We want a solar toy for the science-gift shelf: a six-wheeled planet rover that a child of eight or more builds at home and then drives with nothing but sunshine. It's a cheap product, so cost decides most arguments. Plan on 50,000 kits a year. It should look busy: a cannon that goes up and down, a dish and a rocket launcher that turn, a flag, an antenna and a beacon. The child uses a small screwdriver at most, with no glue and no soldering. There's no battery and no switch. The supply is 1 V and 0.15 W in full sun, and the child must be able to aim it at a sun 30 degrees above the horizon.

It runs on smooth floors, table tops and dry paving, at 7 cm a second or better in full sun, and gets over a 1 mm tile edge. All six wheels should stand on the floor. The child sets a curve by hand and it stays set. Built up, it has to fit a shelf space 200 mm long, 125 wide and 125 high in any pose, and weigh no more than 150 g. Children are rough: allow for 30 N leaning on the deck above the middle wheels, 20 N on whatever carries the solar panel, 10 N on the panel's edge and 5 N on the cannon. It has to pass EN 71.

We're a toy moulder, so the plastic is made on our own presses. Our tools take three side slides at most. We have no soldering bench, so anything electrical must arrive wired. Small metal bits we can saw or buy in.

## Design

**What 0.15 W can push**

I start with the power, because everything else has to live on it. At the 150 g limit the toy weighs 1.47 N. Its wheels turn in plain plastic bearings of about 2 mm radius; with a friction of 0.3 and a wheel radius of 15 mm, rolling costs 1.47 × 0.3 × 2/15 = 0.06 N. A small brushed solar motor, 8 × 16 mm, gives 0.05 mN·m at 8,000 rpm on 75 mA, half of what the panel supplies in full sun.

For 7 cm/s or better on 30 mm wheels I choose 141:1, which gives 57 rpm and 89 mm/s. With 60% efficiency the axle gets about 4 mN·m, or 0.27 N at the tread, over four times the rolling drag.

A single-start worm would need a 141-tooth wheel, 70 mm across at module 0.5, beside 30 mm road wheels. Three spur stages need about 47 teeth on the axle, a 12 mm tip radius. With the same room and wall round it, the case would all but touch the floor. Four stages of 9 to 31 teeth keep the tip radius at 8 mm and the case 4.1 mm up. The three middle gears are identical, so a child cannot mix them up.

**Six wheels that all touch**

Six wheels on a rigid frame never share the floor evenly, and if the driven pair stands a tenth of a millimetre high, the toy sits still. A true rocker-bogie cures that, but the drive must then cross a moving pivot, or two motors must share 0.15 W. I keep the rocker look in two rigid side links and let only the gearbox move. It carries the middle axle and trails from a 2 mm steel pin, 23 mm ahead of the axle and 26.5 mm above the floor. Its weight, and that of the axle, holds the driven wheels down with an estimated 0.2 N. Each newton of pull adds 26.5/23 = 1.15 N, so grip grows as the going gets heavier.

The drive pins pass through slots in the links, whose ends stop the axle 0.6 mm up and 1 mm down. A lean therefore goes first to the four free wheels: 30 N in the middle is 7.5 N each. If the links bend by 0.6 mm, the middle pair starts to help.

Each free wheel's pin sees 7.5 N × 6.65 mm = 50 N·mm at its socket, where it is 3.83 mm thick: 9 MPa. The link's front arm is weakest where it thins to 4.1 mm, 16 mm behind the wheel centre: 120 N·mm on a section modulus of 6.7 mm³, or 18 MPa. ABS takes about 40.

**Steering without a linkage**

A tie bar would steer both front wheels together, at the price of a bar and two more pivots under the nose. Each front wheel instead has a knuckle whose split pin snaps up into an eye on the link. The pin's legs stand 0.1 mm proud of the bore on each side, and that spring holds the setting. Nothing stops the knuckle from turning right across, and a careless child can set the two wheels differently.

**Catching a low sun**

A panel flat on the deck gets half the light at 30 degrees, just the 75 mA the motor runs on. It would also take most of the upper deck: 27 × 52 mm on about 35 × 43 mm. So I raise it behind the tail on two arms that swing 60 degrees, and tilt it 45 degrees each way. Swung back, it meets a 30 degree sun behind the toy squarely. With the sun ahead it stays 15 degrees off, for 97% of the light less the shadows of the beacon, antenna and flagpole. It tilts only fore and aft, so a rover driving across a low sun still gets half.

The arms need about 5 mN·m to hold up themselves and an 11 g panel 36 mm out. A 4 × 1 O-ring on the cross shaft, squeezed by a fifth in the tail's bore, provides the friction. The arms sit on the shaft's ends and flats, so their screws never clamp the hull. The panel balances on its own axis and needs only a lightly sprung pivot.

Against the stops, 20 N at the tilt axis makes 720 N·mm. Four lugs at 3.4 mm radius take 53 N each, about 23 MPa on their faces if both arms share. I estimate 30 MPa in the arms' necks. On the tilt, 10 N at the frame's edge puts about 23 MPa on the stop key.

**What we mould and what we buy**

At 50,000 a year nearly everything is injection-moulded ABS, mostly 1.2 to 1.5 mm thick: cheap, tough enough to snap, and coloured in the resin. The chassis is the hardest tool and uses all three slides, for the two flanks and the front. Elsewhere I avoid slides where I can: the hooks for the leads in the right arm have windows behind them, and the cannon's bearings are an arch over a cradle, opened from below.

Gears and drive pins are acetal, which runs well dry. The axle is sawn 2 mm hexagon steel, so it drives without a cross hole, and the hinge pin is sawn wire. Gear pins, screws, O-ring, motor and panel are bought.

Most pegs are 3 mm, in octagonal sockets whose small ribs crush by 0.1 mm on each side. The ribs absorb moulding scatter and keep the push within a child's strength, but they crush once, so a kit rebuilt many times will loosen.

**Two wires and a building order**

Motor and panel arrive wired together. The motor, on its leads, goes through a 10 mm square window in the panel frame before the cell is stuck down on foam tape. Each lead is wedged in a vee under the cell, hangs slack below the tilt axis, runs behind three hooks in the right arm and loops into the tail. There the deck pinches the 0.7 mm leads in a 0.6 mm gap.

The gearbox is built next, tried in the sun, lowered through the hull floor and hung on its hinge pin. The axle, arm shaft, arms and panel follow, then deck, side panels and nose. The side panels keep the hinge pin in. Links, wheels and deck fittings go on last. Four screws are the only ones: two in the gearbox, two in the arms. To reach the gears again, the wheels, links, side panels and deck come off first.

**Check against the brief**

- Shelf space: met. It is 165 × 95 × 110 mm as built, under 180 mm long with the panel furthest back, and about 113 mm wide with the front wheels turned right across.
- Mass, 150 g: met on an estimate of 130 g; to be weighed.
- Supply, 1 V and 0.15 W: met by the bought panel, without battery or switch.
- Aim at a 30 degree sun: met with the sun behind; to be tested with the sun ahead, where the beacon, antenna and flagpole shade part of the panel; missed when driving across it. The cure is a ball joint under the panel's middle, on one post behind the tail in place of the two arms. That means a new tail and working out the 20 N and 10 N afresh, so I ask the buyer: is aiming fore and aft enough?
- Speed, 7 cm/s: 89 mm/s by calculation; to be tested.
- All six wheels down: met on paper on a flat floor, to be tested with moulding scatter; missed on a twisted one, where the four free wheels are as rigid as a table's legs and one may lift. Paving is seldom flat, so one side link must rock on a single pin, with play at its other two and a wider slot for the drive pin; its travel, and what the 30 N lean then puts on that pin, have to be worked out.
- 1 mm tile edge: missed on paper. The climb takes 0.38 of a wheel pair's load, about 0.2 N, but at a floor friction of 0.3 the driven pair slips at 0.3 × 0.2/(1 − 0.3 × 1.15) = 0.09 N. It needs rubber tyres, then a test.
- A curve that stays set: to be tested. The middle wheels share a solid axle and must scrub in a bend, so on a grippy floor the toy will run wide. To cure that, one middle wheel must run free, and the other's grip alone be worked out.
- 30 N on the deck: with both side links fixed, pins hold on paper; the links aren't shown to, and the deck itself is to be tested. The same lean right over the front axle doubles the arm's stress to 36 MPa, which is close to the limit. At the deck's edge, above a middle wheel, the near wheels take 11.5 N each and the arm 28 MPa, before the notch at its step. The arm must be thickened there and the step tapered.
- 20 N on the panel mount and 10 N on the panel's edge: to be tested, with the arms' necks the weak spot. One arm pushed alone could see double, 46 MPa on its lugs and 60 in its neck, so the share has to be worked out and both thickened to suit.
- 5 N on the cannon: to be tested. The barrel sees 8 MPa, but the stop sits close to the pivot and multiplies the load; the force there is still to be calculated.
- Home building with a screwdriver: no glue or solder; a child's strength on the press fits is to be tested.
- Moving cannon, dish and launcher, with flag, antenna and beacon: met; the dish turns 321 degrees before it brushes the cannon's shield.
- No soldering: met; motor and panel arrive wired.
- Three slides at most: met; the chassis, the hardest tool, has three.
- EN 71: to be tested.
- Cost: not costed.

The model that follows still has both side links fixed, no tyres and no ball joint under the panel. It can't be released for tooling until the rocking link and the open points above are worked out and the buyer has answered on the panel's aim.

design.py (build123d, millimetres) builds the pieces and their assembly, and ends with product, the parts list, where each made piece names the folder of its shop programs. Its other words: bodies: what moves as one, the first standing still; joins: how the copies of a body hold; joints: a tree, each at 0 in the pose drawn; stops: copies that meet at the end of a range; couples: gears, screws, belts and cables; rolls: how it runs on the floor; cables: drawn only; order: each copy with the way it comes from, and how far; show: about six seconds of the product at work; along: threaded on before the wire is fixed; yearly: how many are made in a year; spec: the ratings, loads, sizes and flows of such a product; drives: what moves each axis. Part 1 of 2:

FILE: design.py
"""Six-wheeled solar rover kit. The nose points to -x; the origin is on the floor under the middle axle."""
import functools
import math

from build123d import *


# Mouldings and fits
WALL, THIN, DRAFT = 1.4, 1.2, 1
PEG, PEG_LENGTH, PEG_BOSS, LEAD_IN = 3, 3.5, 5.6, 0.3
SLIP, PLAY = 0.06, 0.2  # on diameter: sockets between their ribs, running bores
BITE, RIB_D = 0.1, 0.6  # on each side, crush ribs and springs stand so far into their mates
SNAP_D, SNAP_BARB, SNAP_SLOT = 5, 0.3, 2
SNAP_ROOT, SNAP_NECK, SNAP_GRIP, SNAP_PLAY = 1.4, 0.95, 6.2, 0.2  # a split pin's legs taper from root to neck
SCREW_D, SCREW_LENGTH, SCREW_PILOT, SCREW_CLEAR, SCREW_WELL = 2, 8, 1.6, 2.3, 4.3
LUG = 60  # the angle of a stop lug

# Wheels
WHEEL_R, WHEEL_W, WHEEL_EDGE_R, HUB_FACE = 15, 13, 14, 2
GROOVES, WINDOWS = 10, 8
WEB_OUTSIDE = [(11.4, 5.4), (8.3, 4.6), (4.6, HUB_FACE)]
WEB_INSIDE = [(3.6, 0.7), (5, 0.7), (8.8, 3.3), (12.1, 4.2)]
WHEELBASE, FRONT_TRACK, TRACK = 46, 82, 80
CAP_D, CAP_H, SHANK_D, SHANK, END_PLAY = 7.6, 1.4, 4, 8.9, 0.15
PIN_SEAT, SEAT_D, PIN_DRAFT = 4.5, 3.8, 0.55  # a cap pin has no step: its drafted shank goes so far into a socket of this size
KEY_W, KEY_R, KEY_LENGTH = 1.1, 2.6, 3
AXLE_AF, AXLE_LENGTH, AXLE_GRIP, AXLE_HOLE = 2, 66, 7, 2.7
LEG_FACE = TRACK / 2 - WHEEL_W / 2 - END_PLAY
KNUCKLE_FACE = WHEEL_W / 2 + END_PLAY

# Hull
FRONT, TAIL, HALF, FLOOR, RIM = -27.5, 66.5, 21.5, 22.5, 51
KNEE, HEEL = 37.5, 42.5
FORE_DECK, TOP_DECK, TAIL_DECK = 52.5, 59, 55
SCREEN_X, CABIN_X, CABIN_END, TAIL_X = 4.5, 11, 46, 49
SKIN, SKIN_END = 25, 50
SKIN_INSIDE = SKIN - WALL
NOSE_X, NOSE_CREASE, NOSE_HALF, LAMP_Y = -51.5, 30, 24.9, 17.6
POSTS = [(-2, 12.2), (52.5, -13), (52.5, 13)]
NOSE_PEGS, NOSE_SEAT = [(-16, 38), (-6, 44), (6, 44), (16, 38)], FRONT - 2.2
SKIN_PEGS = [(-16, 28), (43, 48)]
LEAD_D, LEAD_GRIP, LEAD_WAY, LEAD_Y = 0.7, 0.6, 2.2, 17  # a lead is pinched to the grip; a way takes both side by side

# Side links and steering
LINK_BOSSES = [(-7.2, 39.8), (11.3, 34), (39, 34)]
BOSS_D, BOSS_IN, BOSS_OUT, LINK_Y, BAR_FLAT = 12.4, 25.6, 33.3, 29.2, 1.2
STUDS, STUD_R = 8, 5.1
LEG_BOSS_D, LEG_INSIDE, AXLE_SLOT = 7.2, 26.5, 4.6
ELBOW, WRIST = (-17, -LINK_Y, 39.9), (-41.5, -39.3, 36.7)
EYE_D, EYE_Z, EYE_H = 9, 34.15, 4.6
KNUCKLE_R, KNUCKLE_PLATE, KNUCKLE_BACK, KNUCKLE_UNDER = 6.8, 7, 9.2, 30.8
KING_ROOT, KING_POST = 1.15, 1  # the steering pin's legs are shorter and so thinner; a blade between them takes side loads in the eye

# Gearbox, measured from the middle axle: four stages of 9 to 31 teeth, 141:1
MODULE, PINION_TEETH, WHEEL_TEETH, SHIFT, BACKLASH, CENTRES = 0.5, 9, 31, 0.45, 0.08, 10.05
PINION_TIP_R, GEAR_W, PINION_W, GEAR_STEP = 2.9, 2, 3.2, 3
WHEEL_TIP_R = MODULE * (WHEEL_TEETH / 2 + 1 - SHIFT)
MESH_ANGLES = [123.7, 30, 125, 180]  # from each shaft to the next, toward the motor
SHAFTS = [(0, 0)]
for mesh in MESH_ANGLES:
    SHAFTS.append((SHAFTS[-1][0] + CENTRES * math.cos(math.radians(mesh)), SHAFTS[-1][1] + CENTRES * math.sin(math.radians(mesh))))
GEAR_LEVELS = [GEAR_STEP * (1 - k) for k in range(4)]  # each large wheel's face, from the seam
GEAR_PIN_D, GEAR_PIN_LENGTH, GEAR_PIN_SEAT, GEAR_BORE = 2, 10, 2.2, 2.1
GEAR_PIN_SPARE = 0.5  # the blind holes take the longest ISO 2338 pin with the lid shut
WHEEL_WAY = 2 * WHEEL_TIP_R + 0.55  # the pins' bosses keep out of this circle round each large wheel
SEAM, CASE_ROOM, CASE_DEPTH = 8, 8, 9.2
CASE_OUTLINE = [(-6.6, -7.4, 6), (-0.8, -10.9, 6), (5, -10.9, 5), (10.5, -6, 5), (16.4, 9, 4), (12.5, 20, 6), (3, 31.4, 6), (-8, 31.4, 6), (-17.5, 27.5, 5),
                (-25.4, 13.5, 2.2), (-25.4, 9.2, 2.2), (-17.7, 9.2, 1.5)]
CASE_SCREWS, LID_FLANGE = [(11, 4.5), (-16.8, 12.6)], 1.5
THIN_HUB_D, THIN_HUB, JOURNAL_PLAY, GEAR_FLOAT = 3.7, 6, 0.1, 0.4  # the output gear runs in case and lid, and carries the axle
GATE_R = 4  # the compound gears are gated on three pads of their web
MOTOR_D, MOTOR_LENGTH, MOTOR_SHAFT_D, MOTOR_SHAFT, MOTOR_TAG, CRADLE = 8, 16, 1, 5.4, 2.4, 9

# The gearbox trails from a pin, and its own weight keeps the driven wheels down: they rise 0.6 and drop 1, so all six wheels bear on a flat floor.
# Their pull adds to that load as the going gets heavier. The motor lies near the pin, which leaves the front wheels enough weight to steer
HINGE, HINGE_D, HINGE_BOSS, SWING = (-23, 26.5), 2, 4.2, (-1.5, 2.5)
HINGE_LENGTH, HINGE_WAY = 2 * SKIN_INSIDE - 0.6, 2.6
CASE_HINGE = (HINGE[0], HINGE[1] - WHEEL_R)

# Solar panel and its arms
ROOT, ROOT_BOSS, ROOT_FACE, ARM_SWING = (61, 46.3), 9, 25, 60
SHAFT_D, SHAFT_AF, ARM_SEAT = 5.4, 4.4, 29.2
SHAFT_END, ROOT_SHOULDER = ARM_SEAT - THIN, ROOT_FACE - END_PLAY  # the screws seat the arms on the shaft's ends, clear of the hull
RING_BORE, RING_CORD, RING_Y = 4, 1, 22.4  # an O-ring on the shaft, squeezed by a fifth in the tail's bore, holds the arms
ROOT_LUGS, ROOT_LUG_R, ROOT_LUG_H = (120, 300), 4, 2.1
ROOT_WEB = [(53, 56.4), (53, 38), (71.4, 38)]  # within this corner the root boss is one with the arm's wall
NECK_X, NECK_W, NECK_OUT = 66.5, 5.2, 33.4
ARM_OUTLINE = [(55.3, 47.3), (57.3, 42), (62.9, 40.2), (68.5, 44), (69.2, 55), (69.5, 62.3), (63.6, 62.3), (59.3, 56)]
CHEEK_IN, CHEEK_OUT = 29.3, 34.3
ARM_INSIDE = [(-ROOT_FACE, 38), (-ROOT_FACE, 52), (-CHEEK_IN, 58.5), (-CHEEK_IN, 80)]
ARM_OUTSIDE = [(-33.7, 80), (-33.7, 57.5), (-32.3, 55), (-32.3, 38)]
CHEEK_OUTLINE = [(55.9, 63.5, 3), (79, 63.5, 0), (97, 69.2, 2.6), (97, 75, 3), (70.5, 75, 1)]
PIVOT, PIVOT_D, PIVOT_BOSS, PIVOT_FACE, TILT = (86.6, 71.7), 4, 6.4, 34.7, 45
TILT_KEY = (3.1, 0.8, 1.5)  # the stop's half sizes and height
TILT_WEB = [(-1.2, -5.1), (1.2, -5.1), (1.2, -2.6), (-1.2, -2.6)]  # measured from the pivot
LEAD_RELIEF = 1.2  # the right cheek's lower wall stands so far back, so that the frame cannot nip the leads
LEAD_HOOKS = [(78, 80.4, 64.6, 68, CHEEK_IN + LEAD_RELIEF), (73.4, 75.8, 64.6, 68.6, CHEEK_IN + LEAD_RELIEF), (64.6, 68.2, 55.4, 57, 28.3)]  # x, x, z, z, y
FRAME_X, FRAME_Y, FRAME_TOP, FRAME_BOTTOM, CELL_SUNK = 17.4, 29, 4, -3, 1
CELL_X, CELL_Y, CELL_T = 13.5, 26, 2.5
FOAM_L, FOAM_W, FOAM_T, FOAM_X = 44, 6, 2, 9.5
CELL_Z = FRAME_TOP - CELL_SUNK - CELL_T
TRAY_FLOOR, PAD_X, GRIP_Y = CELL_Z - FOAM_T, 1.5, 6

# Deck fittings
TURRET, TURRET_HALF, TURRET_H, TRUNNION_Z, TRUNNION_D = (-13, -12.2), 9.2, 3.3, 11.1, 3.6
TURRET_PEGS = [(-7.5, 3.2), (9, 0)]
LUG_IN, LUG_OUT, CRADLE_IN, TRUNNION_END, HUB_BITE = 4.95, 6.25, 3.9, 5.45, 0.07
BORE_Z, MUZZLE, BREECH, ELEVATION, CANNON_RANGE = 2.8, -43, 16, 3, (-21, 29.5)
CANNON_PEGS, CANNON_PEG = [(-37.5, BORE_Z), (8.5, BORE_Z + 0.6)], 2
MAST, FOOT_HALF, FOOT_H = (-18.3, 12.2), 9.1, 6.3
HEAD_Z, HEAD_FRONT, HEAD_REAR, PRONG_TOP = 28.3, 8.6, 6.6, 11.8
DISH_R, DISH_RIM, DISH_TURN, DISH_RANGE = 14.2, 10.2, 30, (-275.5, 45.5)
FOOT_PEGS = [(-3.2, -6.5), (3.2, -6.5)]
LAUNCHER_X, TABLE_D, TABLE_H = 25.5, 19.4, 1.8
POD_Y, POD_Z, POD_HALF, POD_HIGH, POD_FRONT, POD_REAR = 10, 13.2, 5.3, 10.4, -10.2, 15
POD_PEGS = [(0, -5), (0, 5)]
POD_MOUTH = (POD_HALF - 1.65, POD_HIGH - WALL)
PLATE, PLATE_L, PLATE_W, PLATE_T = (28, 16), 33, 12, 2
PLATE_PEGS = [(-12, 0), (6, 0)]
FLAG = (41.8, 18)
BLOCK_X, BLOCK_HALF, BLOCK_H, BLOCK_REAR, TAIL_RIM = 53, 20.2, 8.6, 9.2, 0.5
BLOCK_PEGS = [(5, -5), (5, 5)]
BEACON_Y, ANTENNA_Y, BEACON_SEAT, BEACON_SPIGOT = -14.8, 6, 14.2, 7.2


# Planes, sketches and features that the pieces share
def level(z):
    return Plane.XY.offset(z)


def side(out):
    """So far out on the left, facing outward: x to the right, z up."""
    return Plane.XZ.offset(out)


def across(x):
    return Plane.YZ.offset(x)


def polar(r, angle, at=(0, 0)):
    return at[0] + r * math.cos(math.radians(angle)), at[1] + r * math.sin(math.radians(angle))


def moved(points, by):
    return [(u + by[0], v + by[1]) for u, v in points]


def outline(corners, r=0):
    """A polygon; a corner's third number is its own radius."""
    with BuildSketch() as sketch:
        Polygon(*[c[:2] for c in corners], align=None)
        for c in corners:
            if radius := c[2] if len(c) > 2 else r:
                fillet(sketch.vertices().sort_by_distance((*c[:2], 0))[0], radius)
    return sketch.sketch


def rect(u0, u1, v0, v1, r=0):
    return outline([(u0, v0), (u1, v0), (u1, v1), (u0, v1)], r)


def centred(u, v, r=0):
    return rect(-u, u, -v, v, r)


def discs(d, *centres):
    with BuildSketch() as sketch:
        with Locations(*(centres or [(0, 0)])):
            Circle(d / 2)
    return sketch.sketch


def slot(a, b, width):
    with BuildSketch() as sketch:
        SlotCenterPoint(((a[0] + b[0]) / 2, (a[1] + b[1]) / 2), b, width)
    return sketch.sketch


def sector(r, start, end, at=(0, 0)):
    with BuildSketch() as sketch:
        with BuildLine():
            Polyline(polar(r, start, at), at, polar(r, end, at))
            ThreePointArc(polar(r, end, at), polar(r, (start + end) / 2, at), polar(r, start, at))
        make_face()
    return sketch.sketch


def polygons(af, sides, *centres):
    """Sized across flats, with a flat on top."""
    with BuildSketch() as sketch:
        with Locations(*(centres or [(0, 0)])):
            RegularPolygon(af / 2, sides, major_radius=False, rotation=90 - 180 / sides)
    return sketch.sketch


def inset(shape, by):
    with BuildSketch() as sketch:
        add(shape)
        offset(amount=-by, kind=Kind.INTERSECTION)
    return sketch.sketch


def prism(plane, sketch, height, taper=0, edge=0):
    """The sketch drawn out from the plane (backward if negative), narrowing by the taper, its far edge rounded."""
    with BuildPart() as part:
        extrude(sketch, abs(height), dir=(0, 0, 1))
        if taper:
            add([solid.draft(solid.faces().sort_by(Axis.Z)[1:-1], Plane.XY, taper) for solid in part.solids()], mode=Mode.REPLACE)
        if edge:
            fillet(part.edges().group_by(Axis.Z)[-1], edge)
    return plane.location * (part.part if height > 0 else part.part.mirror(Plane.XY))


def pad(*args, **kwargs):
    add(prism(*args, **kwargs))


def pocket(*args, **kwargs):
    add(prism(*args, **kwargs), mode=Mode.SUBTRACT)


def trim(*args, **kwargs):
    add(prism(*args, **kwargs), mode=Mode.INTERSECT)


def revolved(plane, profile):
    """A profile of (radius, height) revolved about the plane's normal."""
    with BuildPart() as part:
        revolve(Plane.XZ * outline(profile), Axis.Z)
    return plane.location * part.part


def turned(plane, profile, places=((0, 0),), mode=Mode.ADD):
    shape = revolved(Plane.XY, profile)
    add([plane.location * Pos(*at) * shape for at in places], mode=mode)


def pegs(plane, places, length, d=PEG):
    lead = math.copysign(LEAD_IN, length)
    turned(plane, [(0, 0), (d / 2, 0), (d / 2, length - lead), (d / 2 - LEAD_IN, length), (0, length)], places)


def bores(plane, places, depth, d, lead_in=LEAD_IN):
    lead = math.copysign(lead_in, depth)
    turned(plane, [(0, 0), (d / 2 + lead_in, 0), (d / 2, lead), (d / 2, depth), (0, depth)], places, Mode.SUBTRACT)


def crush_ribs(d, count, size=RIB_D, bite=BITE, at=(0, 0)):
    """Their square edges stand into a peg of that diameter, and yield before the boss does."""
    with BuildSketch() as sketch:
        with Locations(at), PolarLocations((d + size) / 2 - bite, count, 90):
            RegularPolygon(size / 2, 4)
    return sketch.sketch


def sockets(plane, places, depth, d=PEG, lead_in=LEAD_IN, sides=8, bite=BITE):
    """A polygon whose flats guide a peg of that size, with a crush rib on every other flat. The lead-in ramps the ribs."""
    way = math.copysign(1, depth)
    with BuildSketch() as section:
        add(polygons(d + SLIP, sides))
        add(crush_ribs(d, sides // 2, bite=bite), mode=Mode.SUBTRACT)
    with BuildPart() as core_pin:
        pad(Plane.XY, section.sketch, depth)
        turned(Plane.XY, [(0, 0), (d / 2 + lead_in, 0), (d / 2 - 2 * bite, way * (lead_in + 2 * bite)), (0, way * (lead_in + 2 * bite))])
    add([plane.location * Pos(*at) * core_pin.part for at in places], mode=Mode.SUBTRACT)


def ribbed_mouth(u, v):
    """For a spigot of these half sizes: two crush ribs on each side."""
    out = RIB_D / 2 - BITE
    with BuildSketch() as sketch:
        add(centred(u + SLIP, v + SLIP, 0.6))
        add(discs(RIB_D, *[at for a in (-1, 1) for b in (-1, 1) for at in ((a * (u + out), b * v / 2), (a * u / 2, b * (v + out)))]), mode=Mode.SUBTRACT)
    return sketch.sketch


def rivets(plane, places, d, height):
    turned(plane, [(0, -0.2), (d / 2, -0.2), (d / 2, height, min(height, 0.45 * d)), (0, height)], places)


def rings(plane, places, d, height):
    turned(plane, [(0, -0.2), (d / 2, -0.2), (d / 2 - 0.2, height), (d / 2 - 0.7, height), (d / 2 - 0.9, 0.1), (0, 0.1)], places)


def split_pin(plane, grip, head, d=SNAP_D, gap=SNAP_SLOT, root=SNAP_ROOT):
    """Two long, tapered legs lean apart and spring against their bore. Each has the bore's own curve, so that its barb passes when it has bent by the barb's height."""
    r, sunk = (d - SLIP) / 2, 0.1
    lean = Vector(BITE + SLIP / 2, 0, grip + sunk)
    leg = [(0, -1), (d, -1), (d, grip + head), (gap / 2, grip + head), (gap / 2, grip + 0.5), (r + lean.X - SNAP_NECK, grip - 0.5), (r - root, -sunk / 2, 0.5), (0, -sunk / 2)]
    with BuildPart() as half:
        extrude(level(-sunk) * discs(2 * r), lean.length, lean.normalized())
        turned(level(-sunk), [(0, 0), (r + 0.35, 0), (r - 0.15, 0.5), (0, 0.5)])
        turned(level(grip), [(0, 0), (r, 0), (r, head / 6), (r - head / 3, head, head / 3), (0, head)], [(SNAP_BARB + SLIP / 2, 0)])
        trim(side(-d), outline(leg), 2 * d)
    add([plane.location * half.part, plane.location * half.part.mirror(Plane.YZ)])


def other_hand(left):
    with BuildPart() as right:
        mirror(left, Plane.XZ)
    return right.part


# Hull
CHASSIS_DRAFT = 0.6


def chassis_room():
    with BuildPart() as room:
        pad(level(RIM), rect(FRONT + THIN, TAIL - WALL, THIN - HALF, HALF - THIN, 1), FLOOR + WALL - RIM, CHASSIS_DRAFT, 0.6)
        trim(side(-HALF), outline([(FRONT, FLOOR), (KNEE - 2.4, FLOOR), (TAIL, HEEL + 1.8), (TAIL, RIM), (FRONT, RIM)]), 2 * HALF)
    return room.part


def deck_top(x):
    return FORE_DECK if x < SCREEN_X else TOP_DECK if x < CABIN_END else TAIL_DECK


def lead_notch():
    """The deck pinches the leads on a rounded saddle in the tail wall."""
    saddle = RIM - LEAD_GRIP
    section = [(TAIL - WALL - 0.2, RIM), (TAIL - WALL - 0.2, saddle - 0.8), (TAIL - WALL + 0.4, saddle, 0.6), (TAIL - 0.4, saddle, 0.6), (TAIL + 0.2, saddle - 0.8), (TAIL + 0.2, RIM)]
    return prism(side(-LEAD_Y - LEAD_WAY / 2), outline(section), LEAD_WAY)


def make_chassis():
    profile = outline([(FRONT, FLOOR), (KNEE, FLOOR, 3), (TAIL - 0.15, HEEL, 1), (TAIL, RIM), (FRONT, RIM)])
    with BuildPart() as posts:  # carry the deck
        for x, y in POSTS:
            seat = deck_top(x) - PEG_LENGTH
            pad(level(FLOOR), discs(4.3, (x, y)), seat - FLOOR, CHASSIS_DRAFT)
            pegs(level(seat), [(x, y)], PEG_LENGTH - 0.2)
        pocket(side(-HALF), outline([(KNEE - 1, FLOOR), (TAIL, FLOOR), (TAIL, HEEL + 0.8)]), 2 * HALF)
    with BuildPart() as flank:  # what stands out of each side wall
        pad(side(HALF), discs(SHANK_D + 2 * WALL, *LINK_BOSSES), SKIN_INSIDE - HALF, DRAFT)
        pad(side(HALF), discs(PEG_BOSS + 0.4, *SKIN_PEGS), SKIN_INSIDE - HALF, DRAFT)
        pad(side(HALF), discs(HINGE_BOSS, HINGE), SKIN_INSIDE - HALF, DRAFT)
        pad(side(HALF), discs(ROOT_BOSS, ROOT), ROOT_SHOULDER - HALF, DRAFT)
        bores(side(ROOT_SHOULDER), [ROOT], -1, SHAFT_D + PLAY)
        for start in ROOT_LUGS:  # the arm's stops
            pad(side(ROOT_SHOULDER - 0.5), sector(ROOT_LUG_R, start, start + LUG, ROOT), ROOT_LUG_H + 0.5)
        pad(side(HALF), outline([(SKIN_END + 0.4, 31.6), (59.5, 37.9), (58.6, 39.2), (SKIN_END + 0.4, 33.5)]), 0.6)
    with BuildPart() as chassis:
        pad(side(-HALF), profile, 2 * HALF)
        add(chassis_room(), mode=Mode.SUBTRACT)
        add([posts.part, flank.part, flank.part.mirror(Plane.XZ)])
        for way in (1, -1):
            sockets(side(way * SKIN_INSIDE), LINK_BOSSES, -way * PIN_SEAT, SEAT_D)
            sockets(side(way * SKIN_INSIDE), SKIN_PEGS, -way * PIN_SEAT)
            bores(side(way * SKIN_INSIDE), [HINGE], -way * PIN_SEAT, HINGE_D + SLIP)
            bores(side(way * (ROOT_SHOULDER + ROOT_LUG_H)), [ROOT], -way * 8, SHAFT_D + PLAY)
        pad(across(FRONT), discs(PEG_BOSS, *NOSE_PEGS), NOSE_SEAT - FRONT, DRAFT)
        sockets(across(NOSE_SEAT), NOSE_PEGS, 4)
        pocket(level(FLOOR), rect(HINGE[0] + 2, 17, -19.3, CASE_DEPTH - SEAM + GEAR_FLOAT, 0.3), WALL)  # the gearbox hangs through the floor, whose right edge guides it
        add(lead_notch(), mode=Mode.SUBTRACT)
    return chassis.part


def deck_room():
    under = [(SCREEN_X + 0.5, RIM), (CABIN_X + 0.6, TOP_DECK - WALL), (CABIN_END - 0.7, TOP_DECK - WALL), (TAIL_X - 0.7, TAIL_DECK - WALL),
             (TAIL - 2.6, TAIL_DECK - WALL), (TAIL - WALL, RIM)]
    with BuildPart() as room:
        pad(side(-HALF), outline(under), 2 * HALF)
        trim(level(RIM), rect(FRONT, TAIL, WALL - HALF, HALF - WALL), 10, DRAFT)
        pad(level(TOP_DECK - WALL), discs(TABLE_D - 2 * WALL, (LAUNCHER_X, 0)), TABLE_H, DRAFT)
    return room.part


def make_deck():
    top = [(FRONT, RIM), (FRONT, FORE_DECK), (SCREEN_X, FORE_DECK, 1), (CABIN_X, TOP_DECK, 1.5), (CABIN_END, TOP_DECK, 1), (TAIL_X - 0.4, TAIL_DECK + TAIL_RIM),
           (TAIL - 1.7, TAIL_DECK + TAIL_RIM, 1), (TAIL - 0.03, RIM + 1.2), (TAIL, RIM)]
    screen = Plane((SCREEN_X, 0, FORE_DECK), x_dir=(0, -1, 0), z_dir=(-1, 0, 1))
    plates = [at for way in (-1, 1) for at in moved(PLATE_PEGS, (PLATE[0], way * PLATE[1]))]
    holes = moved(TURRET_PEGS, TURRET) + moved(FOOT_PEGS, MAST) + plates + [FLAG] + moved(BLOCK_PEGS, (BLOCK_X, 0))
    with BuildPart() as deck:
        pad(side(-HALF), outline(top), 2 * HALF)
        trim(level(RIM), rect(FRONT - 1, TAIL + 1, -HALF, HALF), 10, DRAFT)
        pad(level(TOP_DECK), discs(TABLE_D, (LAUNCHER_X, 0)), TABLE_H, DRAFT, 0.5)
        pocket(level(TAIL_DECK + TAIL_RIM), rect(TAIL_X - PLAY, BLOCK_X + BLOCK_REAR + PLAY, -BLOCK_HALF - PLAY, BLOCK_HALF + PLAY), -TAIL_RIM, 5)  # a rim round the rear block
        add(deck_room(), mode=Mode.SUBTRACT)
        pocket(level(RIM), discs(SNAP_D + 1.6, MAST), FORE_DECK - RIM)  # room for the mast's barbs
        for way in (-1, 1):  # two windscreens, each with a hole
            pocket(screen, rect(way * 7.6, way * 20.4, 1.2, 7.8), -0.4, 47)
            pocket(level(RIM), discs(2.6, (8.2, way * 11.3)), 8)
        for at in holes + POSTS:
            pad(level(deck_top(at[0]) - 1), discs(PEG_BOSS, at), 1 - PEG_LENGTH, DRAFT)
        for at in holes:
            sockets(level(deck_top(at[0])), [at], -PEG_LENGTH)
        for at in POSTS:
            sockets(level(deck_top(at[0]) - PEG_LENGTH), [at], PEG_LENGTH)
        pad(level(TOP_DECK + TABLE_H), discs(SNAP_D + 2 * WALL, (LAUNCHER_X, 0)), SNAP_PLAY - SNAP_GRIP, DRAFT)
        bores(level(TOP_DECK + TABLE_H), [(LAUNCHER_X, 0)], -SNAP_GRIP, SNAP_D)
    return deck.part


def nose_body(wall):
    """The nose's outside, or with a wall the room in it."""
    half, low, lean = NOSE_HALF - wall, FLOOR + wall, wall * math.sqrt(2)
    section = [(1 - half, low, 0.8), (half - 1, low, 0.8), (half, NOSE_CREASE - 1, 6), (half, FORE_DECK - wall, 1), (-half, FORE_DECK - wall, 1), (-half, NOSE_CREASE - 1, 6)]
    profile = [(NOSE_X + 1.5 * wall, 0), (NOSE_X + 1.5 * wall, NOSE_CREASE + 1.5 * wall - lean, 1), (NOSE_X + 30, NOSE_CREASE + 30 - lean), (NOSE_X + 30, 0)]
    with BuildPart() as body:
        pad(across(FRONT), outline(section), NOSE_X - FRONT, 0.6)
        trim(side(-SKIN), outline(profile), 2 * SKIN)
    return body.part


def nose_room():
    with BuildPart() as backing:  # behind the grille
        pad(side(-13), outline([(NOSE_X, NOSE_CREASE - 2), (NOSE_X + 2.2, NOSE_CREASE - 2), (NOSE_X + 10.6, NOSE_CREASE + 6.4), (NOSE_X + 10.6, 40), (NOSE_X, 40)]), 26)
        trim(across(NOSE_X), centred(12.6, RIM), 12, DRAFT)
    with BuildPart() as room:
        add(nose_body(WALL))
        add(backing.part, mode=Mode.SUBTRACT)
    return room.part


def make_nose():
    slope = Plane((NOSE_X, 0, NOSE_CREASE), x_dir=(0, -1, 0), z_dir=(-1, 0, 1))
    relief, bevel, slat = 0.9, 47, 1.6  # the relief's flanks lean over 45 degrees, so that they draw forward
    hatch = slope.offset(relief)
    with BuildPart() as posts:
        turned(across(NOSE_SEAT), [(0, 0), (1.85, 0), (2.03, -15), (0, -15)], NOSE_PEGS)
        add(nose_body(THIN), mode=Mode.INTERSECT)
        pegs(across(NOSE_SEAT), NOSE_PEGS, PEG_LENGTH - 0.3)
    with BuildPart() as gussets:
        pad(side(-SKIN - 1), outline([(-35.6, 39.4, 0.5), (FRONT, 33), (FRONT, 45.4)]), 2 * SKIN + 2)
        trim(across(FRONT), centred(NOSE_HALF + 0.55, RIM), -10, DRAFT)
    with BuildPart() as nose:
        add([nose_body(0), gussets.part])
        for way in (-1, 1):
            shoulder = Plane(slope.origin, x_dir=(0, -1, 0), z_dir=(1, 0, 1))
            pocket(shoulder.offset(-4), outline([(way * 23.4, 0), (way * 26, 0), (way * 26, 2.6)]), 40)
            pad(across(NOSE_X + 7), rect(way * LAMP_Y - 3.4, way * LAMP_Y + 3.4, 30.9, 36.9, 1.6), -6.5, 9, 0.3)
            pocket(across(NOSE_X + 0.5), rect(way * LAMP_Y - 1.6, way * LAMP_Y + 1.6, 32.7, 35.1), 0.6, 5)
            turned(across(NOSE_X), [(0, 0.2), (3.6, 0.2), (3.5, -0.6), (3, -0.6), (2.9, -1.2), (2.45, -1.2), (2.35, -2, 0.3), (0, -2)], [(way * LAMP_Y, 26.3)])
        steps = [p for k in range(4) for p in ((NOSE_X + 0.8 + k * slat, NOSE_CREASE + k * slat, 0.7), (NOSE_X + 0.8 + (k + 1) * slat, NOSE_CREASE + k * slat))]
        pocket(side(-11), outline([(NOSE_X - 1, FLOOR - 1), (NOSE_X + 0.8, FLOOR - 1), *steps, (steps[-1][0], 36.2), (NOSE_X - 1, 36.6)]), 22)  # bumper and grille
        pad(slope, rect(-22.8, 3.6, 9.8, 14, 1.5), 0.35, bevel)
        for hatch_outline in (rect(-22.9, 3.7, 12.6, 29.7, 1.8), rect(9.4, 22.4, 20.4, 29.7, 1.8), rect(9.4, 22.4, 8.6, 20, 1.8)):
            pad(slope, hatch_outline, relief, bevel)
        for sunk in (rect(-21, -11.8, 16.2, 23), rect(-3.9, 1.9, 19, 27), rect(11.6, 13.6, 11.3, 18.2)):
            pocket(hatch, sunk, -0.5, bevel)
        grooves = [rect(-3.9, 1.9, s, s + 1) for s in (14.6, 16.6)] + [rect(16.8, 20.8, s, s + 0.9) for s in (23.4, 24.9, 26.1, 27.3)]
        for groove in grooves + [rect(-5.7, -4.8, 14.4, 28.2), rect(19.5, 20.4, 13.5, 17.2), rect(13.6, 14.5, 22.2, 25.4), rect(15.2, 16.1, 25.2, 28.2)]:
            pocket(hatch, groove, -0.3, bevel)
        for s in (17.4, 19.1, 20.8):
            pad(hatch.offset(-0.5), rect(-20.2, -12.6, s, s + 1), 0.3, bevel)
        pocket(hatch, discs(1.7, (17.8, 17.6), (17.8, 12.6), (-8, 20.3), (-8, 17.6), (11.9, 26.5)), -0.45, bevel)
        pad(hatch, discs(4.4, (-9.8, 25.4)), 1, bevel)
        for k in range(5):  # ribbed hose
            pad(hatch, rect(-20.6 + 1.7 * k, -19 + 1.7 * k, 23.8, 26.6), 0.55, bevel)
        pad(slope.offset(0.35), discs(1.8, (-20, 11.4), (0.6, 11.4)), 0.45, bevel)
        add(nose_room(), mode=Mode.SUBTRACT)
        add(posts.part)
    return nose.part


def skin_outline(r):
    return outline([(FRONT, FLOOR), (45, FLOOR, r), (SKIN_END, 33, r), (SKIN_END, TAIL_DECK - 0.3, r), (CABIN_END + 0.2, TOP_DECK - 0.1, r),
                    (CABIN_X, TOP_DECK - 0.1, r), (SCREEN_X + 0.1, FORE_DECK), (FRONT, FORE_DECK)])


def skin_room():
    return prism(side(HALF), inset(skin_outline(0), THIN), SKIN_INSIDE - HALF, DRAFT, 0.4)


@functools.cache
def make_left_side_panel():
    face, pipe_z = side(SKIN), 50.6
    with BuildPart() as panel:
        pad(side(HALF), skin_outline(1.5), SKIN - HALF, DRAFT, 0.7)
        pad(face, outline([(FRONT + 0.8, FLOOR + 0.8), (-12.5, FLOOR + 0.8), (-12, 33), (-2, 44), (1, 47), (1, 51.6), (FRONT + 0.8, 51.6)]), 0.4, 20)
        pad(face, outline([(29.3, 30), (47.7, 30), (47.7, 45.6), (29.3, 45.6, 1.5)]), 0.35, 20)
        pad(face, rect(12, 27, FLOOR + 0.8, 25), 0.35, 20)
        pad(face, discs(BOSS_D + 2, *LINK_BOSSES), BOSS_IN - SKIN, 20)
        # front locker with its window
        pad(face, rect(-26.5, -14.8, 32, 47), 2.5, 25)
        pocket(side(SKIN + 2.5), rect(-23.3, -18.3, 35, 43.4), -1, 5)
        pad(face, slot((-24.5, 48.5), (-24.5, 47.5), 4.2), 1, 10)
        # pump housing, valve wheel and pipes
        pad(face, rect(16.2, 26.8, 39.4, 55.8), 4, 17)
        pocket(across(15), outline([(-SKIN - 0.8, 39), (-SKIN - 4.1, 47), (-SKIN - 5, 47), (-SKIN - 5, 39)]), 13)
        pocket(side(SKIN + 4), outline([(18.6, 41.4), (24.4, 41.4), (22.8, 45.8), (20.2, 45.8)]), -2.7, 2)
        rivets(side(SKIN + 4), [(21.5, pipe_z + 0.3)], 4.8, 0.7)
        for u, v in ((2.6, 0.25), (0.25, 2.6)):
            pocket(side(SKIN + 4.3), rect(21.5 - u, 21.5 + u, pipe_z + 0.3 - v, pipe_z + 0.3 + v), 1)
        pipe = outline([(9.4, pipe_z - 1.6, 1.5), (37.8, pipe_z - 1.6, 3.5), (41, 56, 1.5), (38.2, 57.4, 1.5), (35.9, pipe_z + 1.6, 0.8), (9.4, pipe_z + 1.6, 1.5)])
        pad(face, pipe, 1.5, 0, 1.3)
        for x0, x1 in ((14.2, 17), (26, 35.4)):
            turned(across(0), [(0, x0), (1.85, x0), (1.85, x1), (0, x1)], [(-SKIN - 0.1, pipe_z)])
        rings(side(SKIN + 1), [(-24.5, 48.3)], 3, 0.35)
        rings(side(SKIN + 0.4), [(-24.2, 25.4)], 3.6, 0.4)
        rings(face, [(3.8, 48.4), (30, 54.7), (41, 25.2)], 3.4, 0.5)
        rivets(face, [(-9.5, 29.6), (12.8, 55.4), (44, 55.8)], 1.8, 0.7)
        rivets(side(SKIN + 0.35), [(-0.6, 49.4), (32.3, 42.2), (44.7, 42.4)], 1.8, 0.7)
        # hollow behind
        add(skin_room(), mode=Mode.SUBTRACT)
        pocket(side(SKIN_INSIDE), rect(-24.8, -16.5, 33.7, 45.3), 1.7, 15)
        pocket(side(SKIN_INSIDE), rect(18, 25, 47.4, 54), 4, 8)
        bores(side(BOSS_IN), LINK_BOSSES, SKIN_INSIDE - BOSS_IN, SHANK_D + PLAY)
        pegs(side(SKIN_INSIDE), SKIN_PEGS, -PEG_LENGTH)
    return panel.part


def make_right_side_panel():
    return other_hand(make_left_side_panel())


# Running gear
def bar_section(d):
    """Round outside, flat toward the hull."""
    with BuildSketch() as sketch:
        with BuildLine():
            ThreePointArc((0, d / 2), (-d / 2, 0), (0, -d / 2))
            Polyline((0, -d / 2), (BAR_FLAT, -d / 2), (BAR_FLAT, d / 2), (0, d / 2))
        make_face()
    return sketch.sketch


def bar(a, b, section, mode=Mode.ADD):
    """A bar of the link between two (x, z) places."""
    way = Vector(b[0] - a[0], 0, b[1] - a[1])
    add(prism(Plane((a[0], -LINK_Y, a[1]), x_dir=(0, 1, 0), z_dir=way), section, way.length), mode=mode)


def front_arm(start, end, section, mode=Mode.ADD):
    """A stretch of the arm that leans out to the eye, as shares of the way from elbow to wrist."""
    way = Vector(WRIST) - Vector(ELBOW)
    extrude(Plane(Vector(ELBOW) + way * start, x_dir=(0, 1, 0), z_dir=(1, 0, 0)) * section, way.length * (end - start), way.normalized(), mode=mode)


def axle_place(swing):
    """The middle axle's x and z when the gearbox has swung down by that angle."""
    x, z = -HINGE[0], WHEEL_R - HINGE[1]
    return polar(math.hypot(x, z), math.degrees(math.atan2(z, x)) - swing, HINGE)


def axle_slot(width):
    """Its ends stop the gearbox; its flanks stand clear of the drive pin."""
    spare = math.degrees((AXLE_SLOT - SHANK_D) / 2 / math.hypot(*CASE_HINGE))
    return slot(axle_place(SWING[0] + spare), axle_place(SWING[1] - spare), width)


@functools.cache
def make_left_side_link():
    first, second, third = LINK_BOSSES
    middle, rear, eye = (0, WHEEL_R), (WHEELBASE, WHEEL_R), (-WHEELBASE, -FRONT_TRACK / 2)
    flute = outline([(BAR_FLAT, -1.6), (BAR_FLAT, 1.6), (-1.5, 1.5, 1.2), (-1.5, -1.5, 1.2)])  # cores the thick bars
    with BuildPart() as link:
        bar(first, second, bar_section(6.2))
        bar(second, (28, third[1]), bar_section(6))
        bar(second, third, bar_section(4.4))
        bar((7.2, second[1]), middle, bar_section(5))
        bar(third, rear, bar_section(5))
        bar((ELBOW[0], ELBOW[2]), (first[0], ELBOW[2]), bar_section(6.2))
        front_arm(0, 0.53, bar_section(6.2))
        front_arm(0.53, 1.04, bar_section(4.1))
        front_arm(0.05, 0.45, flute, Mode.SUBTRACT)
        bar((18.5, third[1]), (26.5, third[1]), flute, Mode.SUBTRACT)
        bar((-0.6, 37.7), (4.7, 36.1), flute, Mode.SUBTRACT)
        for d, places, inner, outer in ((BOSS_D, LINK_BOSSES, BOSS_IN, BOSS_OUT), (LEG_BOSS_D, [rear], LEG_INSIDE, LEG_FACE)):
            turned(side(0), [(0, inner), (d / 2 - 0.07, inner), (d / 2, LINK_Y), (d / 2 - 0.07, outer, 0.4), (0, outer)], places)
        rivets(side(BOSS_OUT), [polar(STUD_R, 360 / STUDS * k, at) for at in LINK_BOSSES for k in range(STUDS)], 1.2, 0.5)
        turned(side(BOSS_IN), [(3.2, 0), (BOSS_D / 2 - 1.3, 0), (BOSS_D / 2 - 1.4, 5.6), (3.3, 5.6)], LINK_BOSSES, Mode.SUBTRACT)
        pocket(side(BOSS_OUT), discs(CAP_D + 0.7, *LINK_BOSSES), SKIN_INSIDE + SHANK - BOSS_OUT, 12)
        sockets(side(SKIN_INSIDE + SHANK), LINK_BOSSES, -SHANK, SHANK_D)
        pocket(side(BOSS_IN), polygons(SHANK_D + PLAY + SLIP, 8, *LINK_BOSSES), LINK_Y - BOSS_IN, DRAFT)
        for face in (LEG_INSIDE, LEG_FACE):
            pad(side(LINK_Y), axle_slot(LEG_BOSS_D), face - LINK_Y, DRAFT, 0.4)
        for face in (LEG_INSIDE, LEG_FACE):
            pocket(side(face), axle_slot(AXLE_SLOT + 2 * abs(face - LINK_Y) * math.tan(math.radians(DRAFT))), LINK_Y - face, DRAFT)
        pocket(side(LEG_FACE), axle_slot(AXLE_SLOT + 2 * LEAD_IN + 0.1), -LEAD_IN - 0.1, 45)
        sockets(side(LEG_FACE), [rear], -PIN_SEAT, SEAT_D)  # the pin stops on its floor
        turned(level(EYE_Z), [(0, 0), (EYE_D / 2, 0), (EYE_D / 2, EYE_H, 0.3), (0, EYE_H)], [eye])
        bores(level(EYE_Z), [eye], EYE_H + 1, SNAP_D)
        pocket(level(EYE_Z + EYE_H - SNAP_PLAY), discs(6.6, eye), 1)
    return link.part


def make_right_side_link():
    return other_hand(make_left_side_link())


def wheel_room():
    """The room under the knuckle's head and outside its leg."""
    return prism(across(-20), outline([(KNUCKLE_PLATE, -10), (KNUCKLE_PLATE, KNUCKLE_UNDER, 1.5), (-10, KNUCKLE_UNDER + 0.3), (-10, -10)]), 40)


def make_knuckle():
    hub, top, flange = (0, WHEEL_R), EYE_Z - 0.05, KNUCKLE_BACK + 0.5
    with BuildPart() as knuckle:
        turned(Plane.XY, [(0, 30), (KNUCKLE_R, 30), (KNUCKLE_R, top, 0.4), (0, top)])
        trim(across(-8), outline([(-8, 29), (8, 29), (8, top - 0.14), (0, top), (-8, top - 0.14)]), 16)
        pad(side(0), rect(-5.3, 5.3, WHEEL_R, 33.5), -KNUCKLE_BACK, DRAFT, 0.3)
        add(wheel_room(), mode=Mode.SUBTRACT)
        turned(side(0), [(0, -KNUCKLE_FACE), (3.3, -KNUCKLE_FACE), (3.3, -KNUCKLE_PLATE), (6.2, -KNUCKLE_PLATE), (6.15, -flange, 0.4), (3.6, -flange), (3.55, -12.4, 0.4),
                         (2.55, -12.4), (2.5, -14.7, 0.5), (0, -14.7)], [hub])
        rivets(Plane((0, flange, WHEEL_R), x_dir=(1, 0, 0), z_dir=(0, 1, 0)), [polar(STUD_R - 0.2, 360 / STUDS * k) for k in range(STUDS)], 1.3, 0.5)
        sockets(side(-KNUCKLE_FACE), [hub], -PIN_SEAT, SEAT_D)  # the pin stops on its floor
        split_pin(level(top), EYE_H + SNAP_PLAY, 2.5, root=KING_ROOT)
        add(prism(level(top - 0.2), centred(KING_POST / 2, SNAP_D), EYE_H - 0.6) & prism(level(top - 0.2), discs(SNAP_D - SLIP), EYE_H))
    return knuckle.part


def make_wheel():
    half = WHEEL_W / 2
    with BuildPart() as tread:
        with BuildSketch(Plane.YZ):
            with BuildLine():
                ThreePointArc((WHEEL_EDGE_R - 0.8, -half), (WHEEL_R - 0.8, 0), (WHEEL_EDGE_R - 0.8, half))
                Polyline((WHEEL_EDGE_R - 0.8, half), (WHEEL_R + 1, half), (WHEEL_R + 1, -half), (WHEEL_EDGE_R - 0.8, -half))
            make_face()
        extrude(amount=1.5, both=True)
        trim(side(0), outline([(-0.85, 0), (-1.25, half), (1.25, half), (0.85, 0), (1.25, -half), (-1.25, -half)]), -WHEEL_R - 1)
    window = prism(level(0), outline([(4.7, -0.65, 0.5), (8.3, -1.95, 2), (11.2, -2.05, 0.6), (11.2, 2.05, 0.6), (8.3, 1.95, 2), (4.7, 0.65, 0.5)]), half)
    with BuildPart() as wheel:
        with BuildSketch(Plane.XZ) as section:
            with BuildLine():
                ThreePointArc((WHEEL_EDGE_R, -half), (WHEEL_R, 0), (WHEEL_EDGE_R, half))
                Polyline((WHEEL_EDGE_R, half), (12, half), (11.9, half - 0.8), (11.45, half - 0.8), *WEB_OUTSIDE, (0, HUB_FACE), (0, -half), (3.45, -half), *WEB_INSIDE, (12.3, -half), (WHEEL_EDGE_R, -half))
            make_face()
            fillet(section.vertices().group_by(Axis.X)[-1], 0.5)
        revolve(axis=Axis.Z)
        with PolarLocations(0, GROOVES):
            add(tread.part, mode=Mode.SUBTRACT)
        with PolarLocations(0, WINDOWS, start_angle=-9):
            add(window, mode=Mode.SUBTRACT)
        bores(level(HUB_FACE), [(0, 0)], -WHEEL_W, SHANK_D + PLAY)
        pocket(level(HUB_FACE), centred(KEY_R + PLAY / 2, (KEY_W + PLAY) / 2), -KEY_LENGTH)  # keyways for the drive pin
    return wheel.part


def cap():
    turned(Plane.XY, [(0, 0), (CAP_D / 2, 0), (CAP_D / 2, CAP_H, 0.8), (2.2, CAP_H), (1.9, CAP_H - 0.25), (0, CAP_H - 0.25)])
    for u, v in ((1.6, 0.25), (0.25, 1.6)):
        pocket(level(CAP_H), centred(u, v), -0.55)


def make_cap_pin():
    with BuildPart() as pin:
        cap()
        pad(Plane.XY, discs(SHANK_D), -SHANK - PIN_SEAT, PIN_DRAFT, LEAD_IN)
    return pin.part


def make_drive_pin():
    floor = LEG_FACE + SHANK - AXLE_LENGTH / 2
    with BuildPart() as pin:
        cap()
        pegs(Plane.XY, [(0, 0)], -floor - AXLE_GRIP, SHANK_D)
        pad(Plane.XY, centred(KEY_R, KEY_W / 2), -KEY_LENGTH)
        sockets(level(-floor - AXLE_GRIP), [(0, 0)], AXLE_GRIP, AXLE_AF, sides=6)
    return pin.part


def make_axle():
    with BuildPart() as axle:
        extrude(polygons(AXLE_AF, 6), AXLE_LENGTH / 2, both=True)
    return axle.part


# Gearbox
def teeth(count, shift, tip):
    """Involute teeth of 20 degrees, the first one on +x."""
    pressure, pitch = math.radians(20), MODULE * count / 2
    base, root = pitch * math.cos(pressure), pitch + MODULE * (shift - 1.25)
    involute = lambda r: math.tan(math.acos(min(base / r, 1))) - math.acos(min(base / r, 1))
    thick = MODULE * (math.pi / 2 + 2 * shift * math.tan(pressure)) - BACKLASH / 2
    half = lambda r: math.degrees(thick / 2 / pitch + involute(pitch) - involute(r))
    flank = (max(base, root - 0.02), pitch + MODULE * shift * 0.5, tip)
    with BuildSketch() as tooth:
        with BuildLine():
            for way in (-1, 1):
                ThreePointArc(*[polar(r, way * half(r)) for r in flank])
            Polyline(polar(flank[0], -half(flank[0])), (0, 0), polar(flank[0], half(flank[0])))
            Line(polar(tip, -half(tip)), polar(tip, half(tip)))
        make_face()
    with BuildSketch() as sketch:
        Circle(root)
        with PolarLocations(0, count):
            add(tooth.sketch)
    return sketch.sketch


@functools.cache
def small_teeth():
    return teeth(PINION_TEETH, SHIFT, PINION_TIP_R)


@functools.cache
def large_teeth():
    return teeth(WHEEL_TEETH, -SHIFT, WHEEL_TIP_R)


def make_pinion():
    """Its closed end stops the motor's shaft and takes the gate."""
    with BuildPart() as pinion:
        pad(Plane.XY, small_teeth(), PINION_W + 0.8)
        sockets(Plane.XY, [(0, 0)], PINION_W, MOTOR_SHAFT_D, sides=6, bite=BITE / 2)
    return pinion.part


def large_wheel():
    pad(Plane.XY, large_teeth(), GEAR_W)
    turned(Plane.XY, [(2.4, 0), (5.6, 0), (5.3, 0.6), (2.7, 0.6)], mode=Mode.SUBTRACT)


def make_compound_gear():
    with BuildPart() as gear:
        large_wheel()
        pad(level(GEAR_W), small_teeth(), PINION_W)
        pad(level(0.6), discs(1.8, *[polar(GATE_R, 120 * k) for k in range(3)]), -0.6, 20)
        bores(Plane.XY, [(0, 0)], GEAR_W + PINION_W, GEAR_BORE)
    return gear.part


def make_output_gear():
    """The thin hub passes the third gear's wheel; only the thick one has ribs that grip the axle."""
    length = CASE_DEPTH - GEAR_LEVELS[0]
    with BuildPart() as gear:
        large_wheel()
        pad(Plane.XY, discs(SHANK_D), length)
        pad(Plane.XY, discs(THIN_HUB_D), -THIN_HUB, PIN_DRAFT, 0.2)
        sockets(level(length), [(0, 0)], -length, AXLE_AF, 0.2, 6)
        pocket(Plane.XY, polygons(AXLE_AF + SLIP, 6), -THIN_HUB, -PIN_DRAFT)
    return gear.part


def case_room(way):
    with BuildPart() as room:
        pad(Plane.XY, inset(outline(CASE_OUTLINE), THIN), way * CASE_ROOM, DRAFT, 0.5)
        pad(Plane.XY, discs(HINGE_WAY, CASE_HINGE), way * CASE_ROOM, DRAFT)  # keeps the walls clear of the hinge pin
    return room.part


def case_shell(way):
    pad(Plane.XY, outline(CASE_OUTLINE), way * CASE_DEPTH, DRAFT, 0.8)
    add(case_room(way), mode=Mode.SUBTRACT)


def pin_boss(at, face, way):
    """Carries a gear pin and keeps its gear in place."""
    return revolved(Plane((*at, 0)), [(0, face), (2, face), (2 + abs(way * CASE_ROOM - face) / 60, way * CASE_ROOM), (0, way * CASE_ROOM)])


def lid_wells():
    return prism(level(CASE_DEPTH), discs(SCREW_WELL + 0.1, *CASE_SCREWS), LID_FLANGE - CASE_DEPTH, DRAFT)


def pilots(plane, places, depth):
    """For tapping screws, with a lead-in and a little draft."""
    r, lead = SCREW_PILOT / 2, math.copysign(LEAD_IN, depth)
    turned(plane, [(0, 0), (r + LEAD_IN, 0), (r + 0.03, lead), (r - 0.04, depth), (0, depth)], places, Mode.SUBTRACT)

def make_gear_case():
    bearing, journal = 0.6, THIN_HUB_D - 0.08  # the hub's drafted size, where it enters the bearing
    with BuildPart() as case:
        case_shell(-1)
        for k in (1, 2, 3):  # each boss is relieved for the wheel that passes it
            add(pin_boss(SHAFTS[k], GEAR_LEVELS[k] - END_PLAY, -1) - prism(Plane.XY, discs(WHEEL_WAY, SHAFTS[k + 1]), -CASE_ROOM, 0.5))
            bores(level(GEAR_LEVELS[k] - END_PLAY), [SHAFTS[k]], END_PLAY - GEAR_PIN_SEAT, GEAR_PIN_D + 0.04, 0.15)
        pad(level(-CASE_ROOM), discs(6, *CASE_SCREWS), CASE_ROOM, DRAFT)
        pilots(Plane.XY, CASE_SCREWS, LID_FLANGE - SCREW_LENGTH - 1)
        pad(level(-CASE_ROOM), discs(THIN_HUB_D + 2 * THIN + 0.2), CASE_ROOM - bearing, DRAFT)  # the output gear's right bearing
        bores(level(-bearing), [(0, 0)], GEAR_LEVELS[0] - THIN_HUB - GEAR_FLOAT + bearing, journal + JOURNAL_PLAY, 0.2)
        pad(level(-CASE_ROOM), discs(HINGE_BOSS, CASE_HINGE), 2, DRAFT)
        bores(level(2 - CASE_ROOM), [CASE_HINGE], -4, HINGE_D + JOURNAL_PLAY)
        pad(level(-CASE_DEPTH), discs(MOTOR_D + 4.2, SHAFTS[4]), -CRADLE, DRAFT)  # motor cradle
        pocket(level(-CASE_DEPTH - CRADLE), discs(MOTOR_D + 0.5, SHAFTS[4]), CRADLE - 2.8, DRAFT)
        bores(level(-CASE_DEPTH - 2.8), [SHAFTS[4]], 2.8, MOTOR_D + SLIP, 0.1)
        pad(level(-CASE_DEPTH), crush_ribs(MOTOR_D, 6, 1.4, 1.5 * BITE, SHAFTS[4]), -CRADLE, 0.55)
        bores(level(-CASE_DEPTH - CRADLE), [SHAFTS[4]], 0.8, MOTOR_D - 3 * BITE, 0.6)
        pocket(level(-CASE_DEPTH), discs(2 * PINION_TIP_R + 0.4, SHAFTS[4]), THIN)
        pocket(level(-CASE_DEPTH), discs(AXLE_HOLE), CASE_ROOM - 2, DRAFT)
    return case.part


def make_gear_lid():
    sleeve = HALF - THIN - (RIM - HINGE[1]) * math.tan(math.radians(CHASSIS_DRAFT)) - GEAR_FLOAT - SEAM
    thrust = GEAR_LEVELS[0] + GEAR_W + GEAR_FLOAT
    with BuildPart() as lid:
        case_shell(1)
        for k in (1, 2, 3):  # each boss is relieved for the wheel that passes it
            face = GEAR_LEVELS[k] + GEAR_W + PINION_W + END_PLAY
            add(pin_boss(SHAFTS[k], face, 1) - prism(level(face), discs(WHEEL_WAY, SHAFTS[k - 1]), CASE_ROOM - face, 0.5))
            bores(level(face), [SHAFTS[k]], GEAR_LEVELS[k] - GEAR_PIN_SEAT + GEAR_PIN_LENGTH + GEAR_PIN_SPARE - face, GEAR_PIN_D + 0.04, 0.2)
        turned(Plane.XY, [(0, 0), (3.1, 0), (3.25, CASE_ROOM), (0, CASE_ROOM)], CASE_SCREWS)
        add(lid_wells(), mode=Mode.SUBTRACT)
        pocket(Plane.XY, discs(SCREW_CLEAR, *CASE_SCREWS), LID_FLANGE)
        pad(level(CASE_ROOM), discs(HINGE_BOSS, CASE_HINGE), sleeve - CASE_ROOM, DRAFT)  # reaches toward the left wall
        bores(level(sleeve), [CASE_HINGE], CASE_ROOM - 1 - sleeve, HINGE_D + JOURNAL_PLAY)
        turned(level(CASE_DEPTH), [(0, 0), (4.6, 0), (4.3, 2, 1.2), (0, 2)])
        pad(level(CASE_DEPTH), slot(polar(4, 140), polar(12, 129), 1.4), 1.2, 5)
        pad(level(CASE_ROOM), discs(SHANK_D + 2 * THIN), thrust - CASE_ROOM, DRAFT)  # the output gear's left bearing
        bores(level(thrust), [(0, 0)], CASE_DEPTH + 2 * GEAR_FLOAT - thrust, SHANK_D + JOURNAL_PLAY)
        pocket(level(CASE_DEPTH), discs(AXLE_HOLE), 2)
    return lid.part


def make_gear_pin():
    r = GEAR_PIN_D / 2
    with BuildPart() as pin:
        turned(Plane.XY, [(0, 0), (r - 0.2, 0), (r, 0.2), (r, GEAR_PIN_LENGTH - 0.2), (r - 0.2, GEAR_PIN_LENGTH), (0, GEAR_PIN_LENGTH)])
    return pin.part


def make_hinge_pin():
    with BuildPart() as pin:
        extrude(discs(HINGE_D), HINGE_LENGTH / 2, both=True)
    return pin.part


def make_motor():
    with BuildPart() as motor:
        pad(Plane.XY, discs(MOTOR_D), -MOTOR_LENGTH, 0, 0.4)
        pocket(Plane.XY, discs(MOTOR_SHAFT_D + 0.04), 2 - MOTOR_LENGTH)
        for way in (-1, 1):  # solder tags
            pad(level(-MOTOR_LENGTH), rect(-0.6, 0.6, way * MOTOR_TAG - 0.15, way * MOTOR_TAG + 0.15), -1.5)
    return motor.part


def make_motor_shaft():
    with BuildPart() as shaft:
        pad(level(2.1 - MOTOR_LENGTH), discs(MOTOR_SHAFT_D), MOTOR_LENGTH - 2.1 + MOTOR_SHAFT)
    return shaft.part


def make_screw():
    r = SCREW_D / 2
    with BuildPart() as screw:
        turned(Plane.XY, [(0, -SCREW_LENGTH), (0.2, -SCREW_LENGTH), (r, 1.6 - SCREW_LENGTH), (r, 0), (1.9, 0), (1.9, 0.96), (1.3, 1.66), (0, 1.66)])
        for u, v in ((1, 0.25), (0.25, 1)):
            pocket(level(1.66), centred(u, v), -0.7)
    return screw.part


# Solar panel and its arms
def flats(d, af, at=(0, 0)):
    with BuildSketch() as sketch:
        with Locations(at):
            Circle(d / 2)
            Rectangle(d, af, mode=Mode.INTERSECT)
    return sketch.sketch


def make_arm_shaft():
    journal, groove = HALF - 2.5, 0.75 * RING_CORD
    with BuildPart() as shaft:
        pad(side(-journal), discs(SHAFT_AF), 2 * journal)
        for way in (-1, 1):
            pegs(side(way * ROOT_SHOULDER), [(0, 0)], way * (journal - ROOT_SHOULDER), SHAFT_D)
            pad(side(way * ROOT_SHOULDER), flats(SHAFT_D, SHAFT_AF), way * (SHAFT_END - ROOT_SHOULDER), 0, LEAD_IN)
            pilots(side(way * SHAFT_END), [(0, 0)], -way * (SCREW_LENGTH - THIN + 0.8))
        turned(side(-RING_Y), [(RING_BORE / 2, -groove, 0.2), (SHAFT_D, -groove), (SHAFT_D, groove), (RING_BORE / 2, groove, 0.2)], mode=Mode.SUBTRACT)
    return shaft.part


def make_friction_ring():
    with BuildPart() as ring:
        Torus((RING_BORE + RING_CORD) / 2, RING_CORD / 2)
    return ring.part


def arm_room():
    with BuildPart() as room:
        pad(side(ROOT_FACE), inset(outline(ARM_OUTLINE), THIN), 9, DRAFT)
        trim(across(50), outline([(-20, 38), (-20, 80), *moved(ARM_OUTSIDE, (WALL, 0))]), 25)
    return room.part


def cheek_room():
    with BuildPart() as room:
        pad(side(CHEEK_IN), inset(outline(CHEEK_OUTLINE), THIN), CHEEK_OUT - WALL - CHEEK_IN, DRAFT)
        for way, height in ((-1, 3.3), (1, 1.5)):  # two ribs carry the neck into the cheek; the leads cross the low one
            x = NECK_X + way * (NECK_W - THIN) / 2
            pocket(side(CHEEK_OUT - WALL), rect(x - THIN / 2, x + THIN / 2, 63, 75), -height, DRAFT)
    return room.part


@functools.cache
def plain_arm():
    """Lower arm, neck and cheek are one moulding, on the left."""
    front, rear, boss_end = NECK_X - NECK_W / 2, NECK_X + NECK_W / 2, FRAME_Y + 0.1
    with BuildPart() as boss:
        for section in (discs(2 * ROOT_LUG_R + PLAY, ROOT), outline(ROOT_WEB)):
            pad(side(31.5), section, ROOT_FACE - 31.5, DRAFT)
        add(arm_room(), mode=Mode.INTERSECT)
    with BuildPart() as arm:
        pad(side(ROOT_FACE), outline(ARM_OUTLINE, 0.8), 9, DRAFT)
        trim(across(50), outline(ARM_INSIDE + ARM_OUTSIDE), 25)
        pad(side(CHEEK_IN), outline([(front, 61.5), (rear, 61.5), (rear, 63.55, 0.8), (rear + 2, 63.55), (rear + 2, 64.5), (front, 64.5)]), NECK_OUT - CHEEK_IN, DRAFT)
        pad(side(CHEEK_IN), outline(CHEEK_OUTLINE), CHEEK_OUT - CHEEK_IN, DRAFT, 0.4)
        add([arm_room(), cheek_room()], mode=Mode.SUBTRACT)
        add(boss.part)
        pocket(side(ROOT_FACE), flats(SHAFT_D + SLIP, SHAFT_AF + SLIP, ROOT), SHAFT_END - ROOT_FACE)
        for start in ROOT_LUGS:  # stops
            pocket(side(ROOT_FACE), sector(ROOT_LUG_R + PLAY, start, start + LUG + ARM_SWING, ROOT), ROOT_LUG_H + 0.1)
        pocket(side(ROOT_FACE), discs(SCREW_CLEAR, ROOT), 9)
        pocket(side(ARM_SEAT), discs(SCREW_WELL, ROOT), 4)
        pad(side(CHEEK_OUT - 0.5), discs(PIVOT_BOSS, PIVOT), boss_end - CHEEK_OUT + 0.5, DRAFT)
        pad(side(CHEEK_OUT - 0.5), discs(6, PIVOT), PIVOT_FACE - CHEEK_OUT + 0.5, DRAFT, 0.3)
        bores(side(boss_end), [PIVOT], PIVOT_FACE - boss_end, PIVOT_D)
    return arm.part


def make_left_arm():
    reach, half, height = TILT_KEY
    waist, wing = half / math.sin(math.radians(TILT)), reach + PLAY
    with BuildPart() as arm:
        add(plain_arm())
        pad(side(CHEEK_OUT - WALL), outline(moved(TILT_WEB, PIVOT)), CHEEK_IN + WALL - CHEEK_OUT, DRAFT)  # ties the lower stop to the cheek's wall
        for way in (-1, 1):  # the frame's key swings in these; they leave the bore closed behind them, and its top and bottom whole
            swept = [(0, -waist), (way * wing, -waist - wing), (way * wing, waist + wing), (0, waist)]
            add(prism(side(FRAME_Y), outline(moved(swept, PIVOT)), height + PLAY) & prism(side(FRAME_Y), discs(2 * wing, PIVOT), height + PLAY), mode=Mode.SUBTRACT)
    return arm.part


def lead_ways():
    """As on the left: the cheek's lower wall set back, a gap in it under the pivot, and a flute down the neck."""
    return [prism(side(CHEEK_IN), outline([(70, 63), (95, 63), (95, 70), (90.5, 70), (88, 68.2), (70, 66)]), LEAD_RELIEF, 5),
            prism(side(CHEEK_IN), rect(PIVOT[0] - 4.6, PIVOT[0] + 2, 63, 68.2), CHEEK_OUT - WALL - CHEEK_IN, DRAFT),
            prism(side(CHEEK_IN), rect(NECK_X - LEAD_WAY / 2, NECK_X + LEAD_WAY / 2, 60, 66), LEAD_RELIEF, 5)]


def hook_windows():
    """As on the left: open the outer wall behind each hook, so that it needs no slide."""
    return [prism(side(y + 1), rect(x0, x1, z0, z1), CHEEK_OUT - y) for x0, x1, z0, z1, y in LEAD_HOOKS]


def make_right_arm():
    with BuildPart() as arm:
        add(plain_arm())
        add(lead_ways(), mode=Mode.SUBTRACT)
        for x0, x1, z0, z1, y in LEAD_HOOKS:  # the leads are laid behind these
            pad(side(y), rect(x0, x1, z0, z1), 1)
        add(hook_windows(), mode=Mode.SUBTRACT)
    return other_hand(arm.part)


def tray_room():
    return prism(level(FRAME_TOP), centred(CELL_X + PLAY + 0.1, CELL_Y + PLAY + 0.1, 0.6), TRAY_FLOOR - FRAME_TOP, DRAFT)


def tray_flutes():
    """Core the frame's long bars from below."""
    middle = (FRAME_X + CELL_X + PLAY) / 2
    return [prism(level(FRAME_BOTTOM), rect(way * middle - 0.65, way * middle + 0.65, -CELL_Y, CELL_Y, 0.4), 5, DRAFT) for way in (-1, 1)]
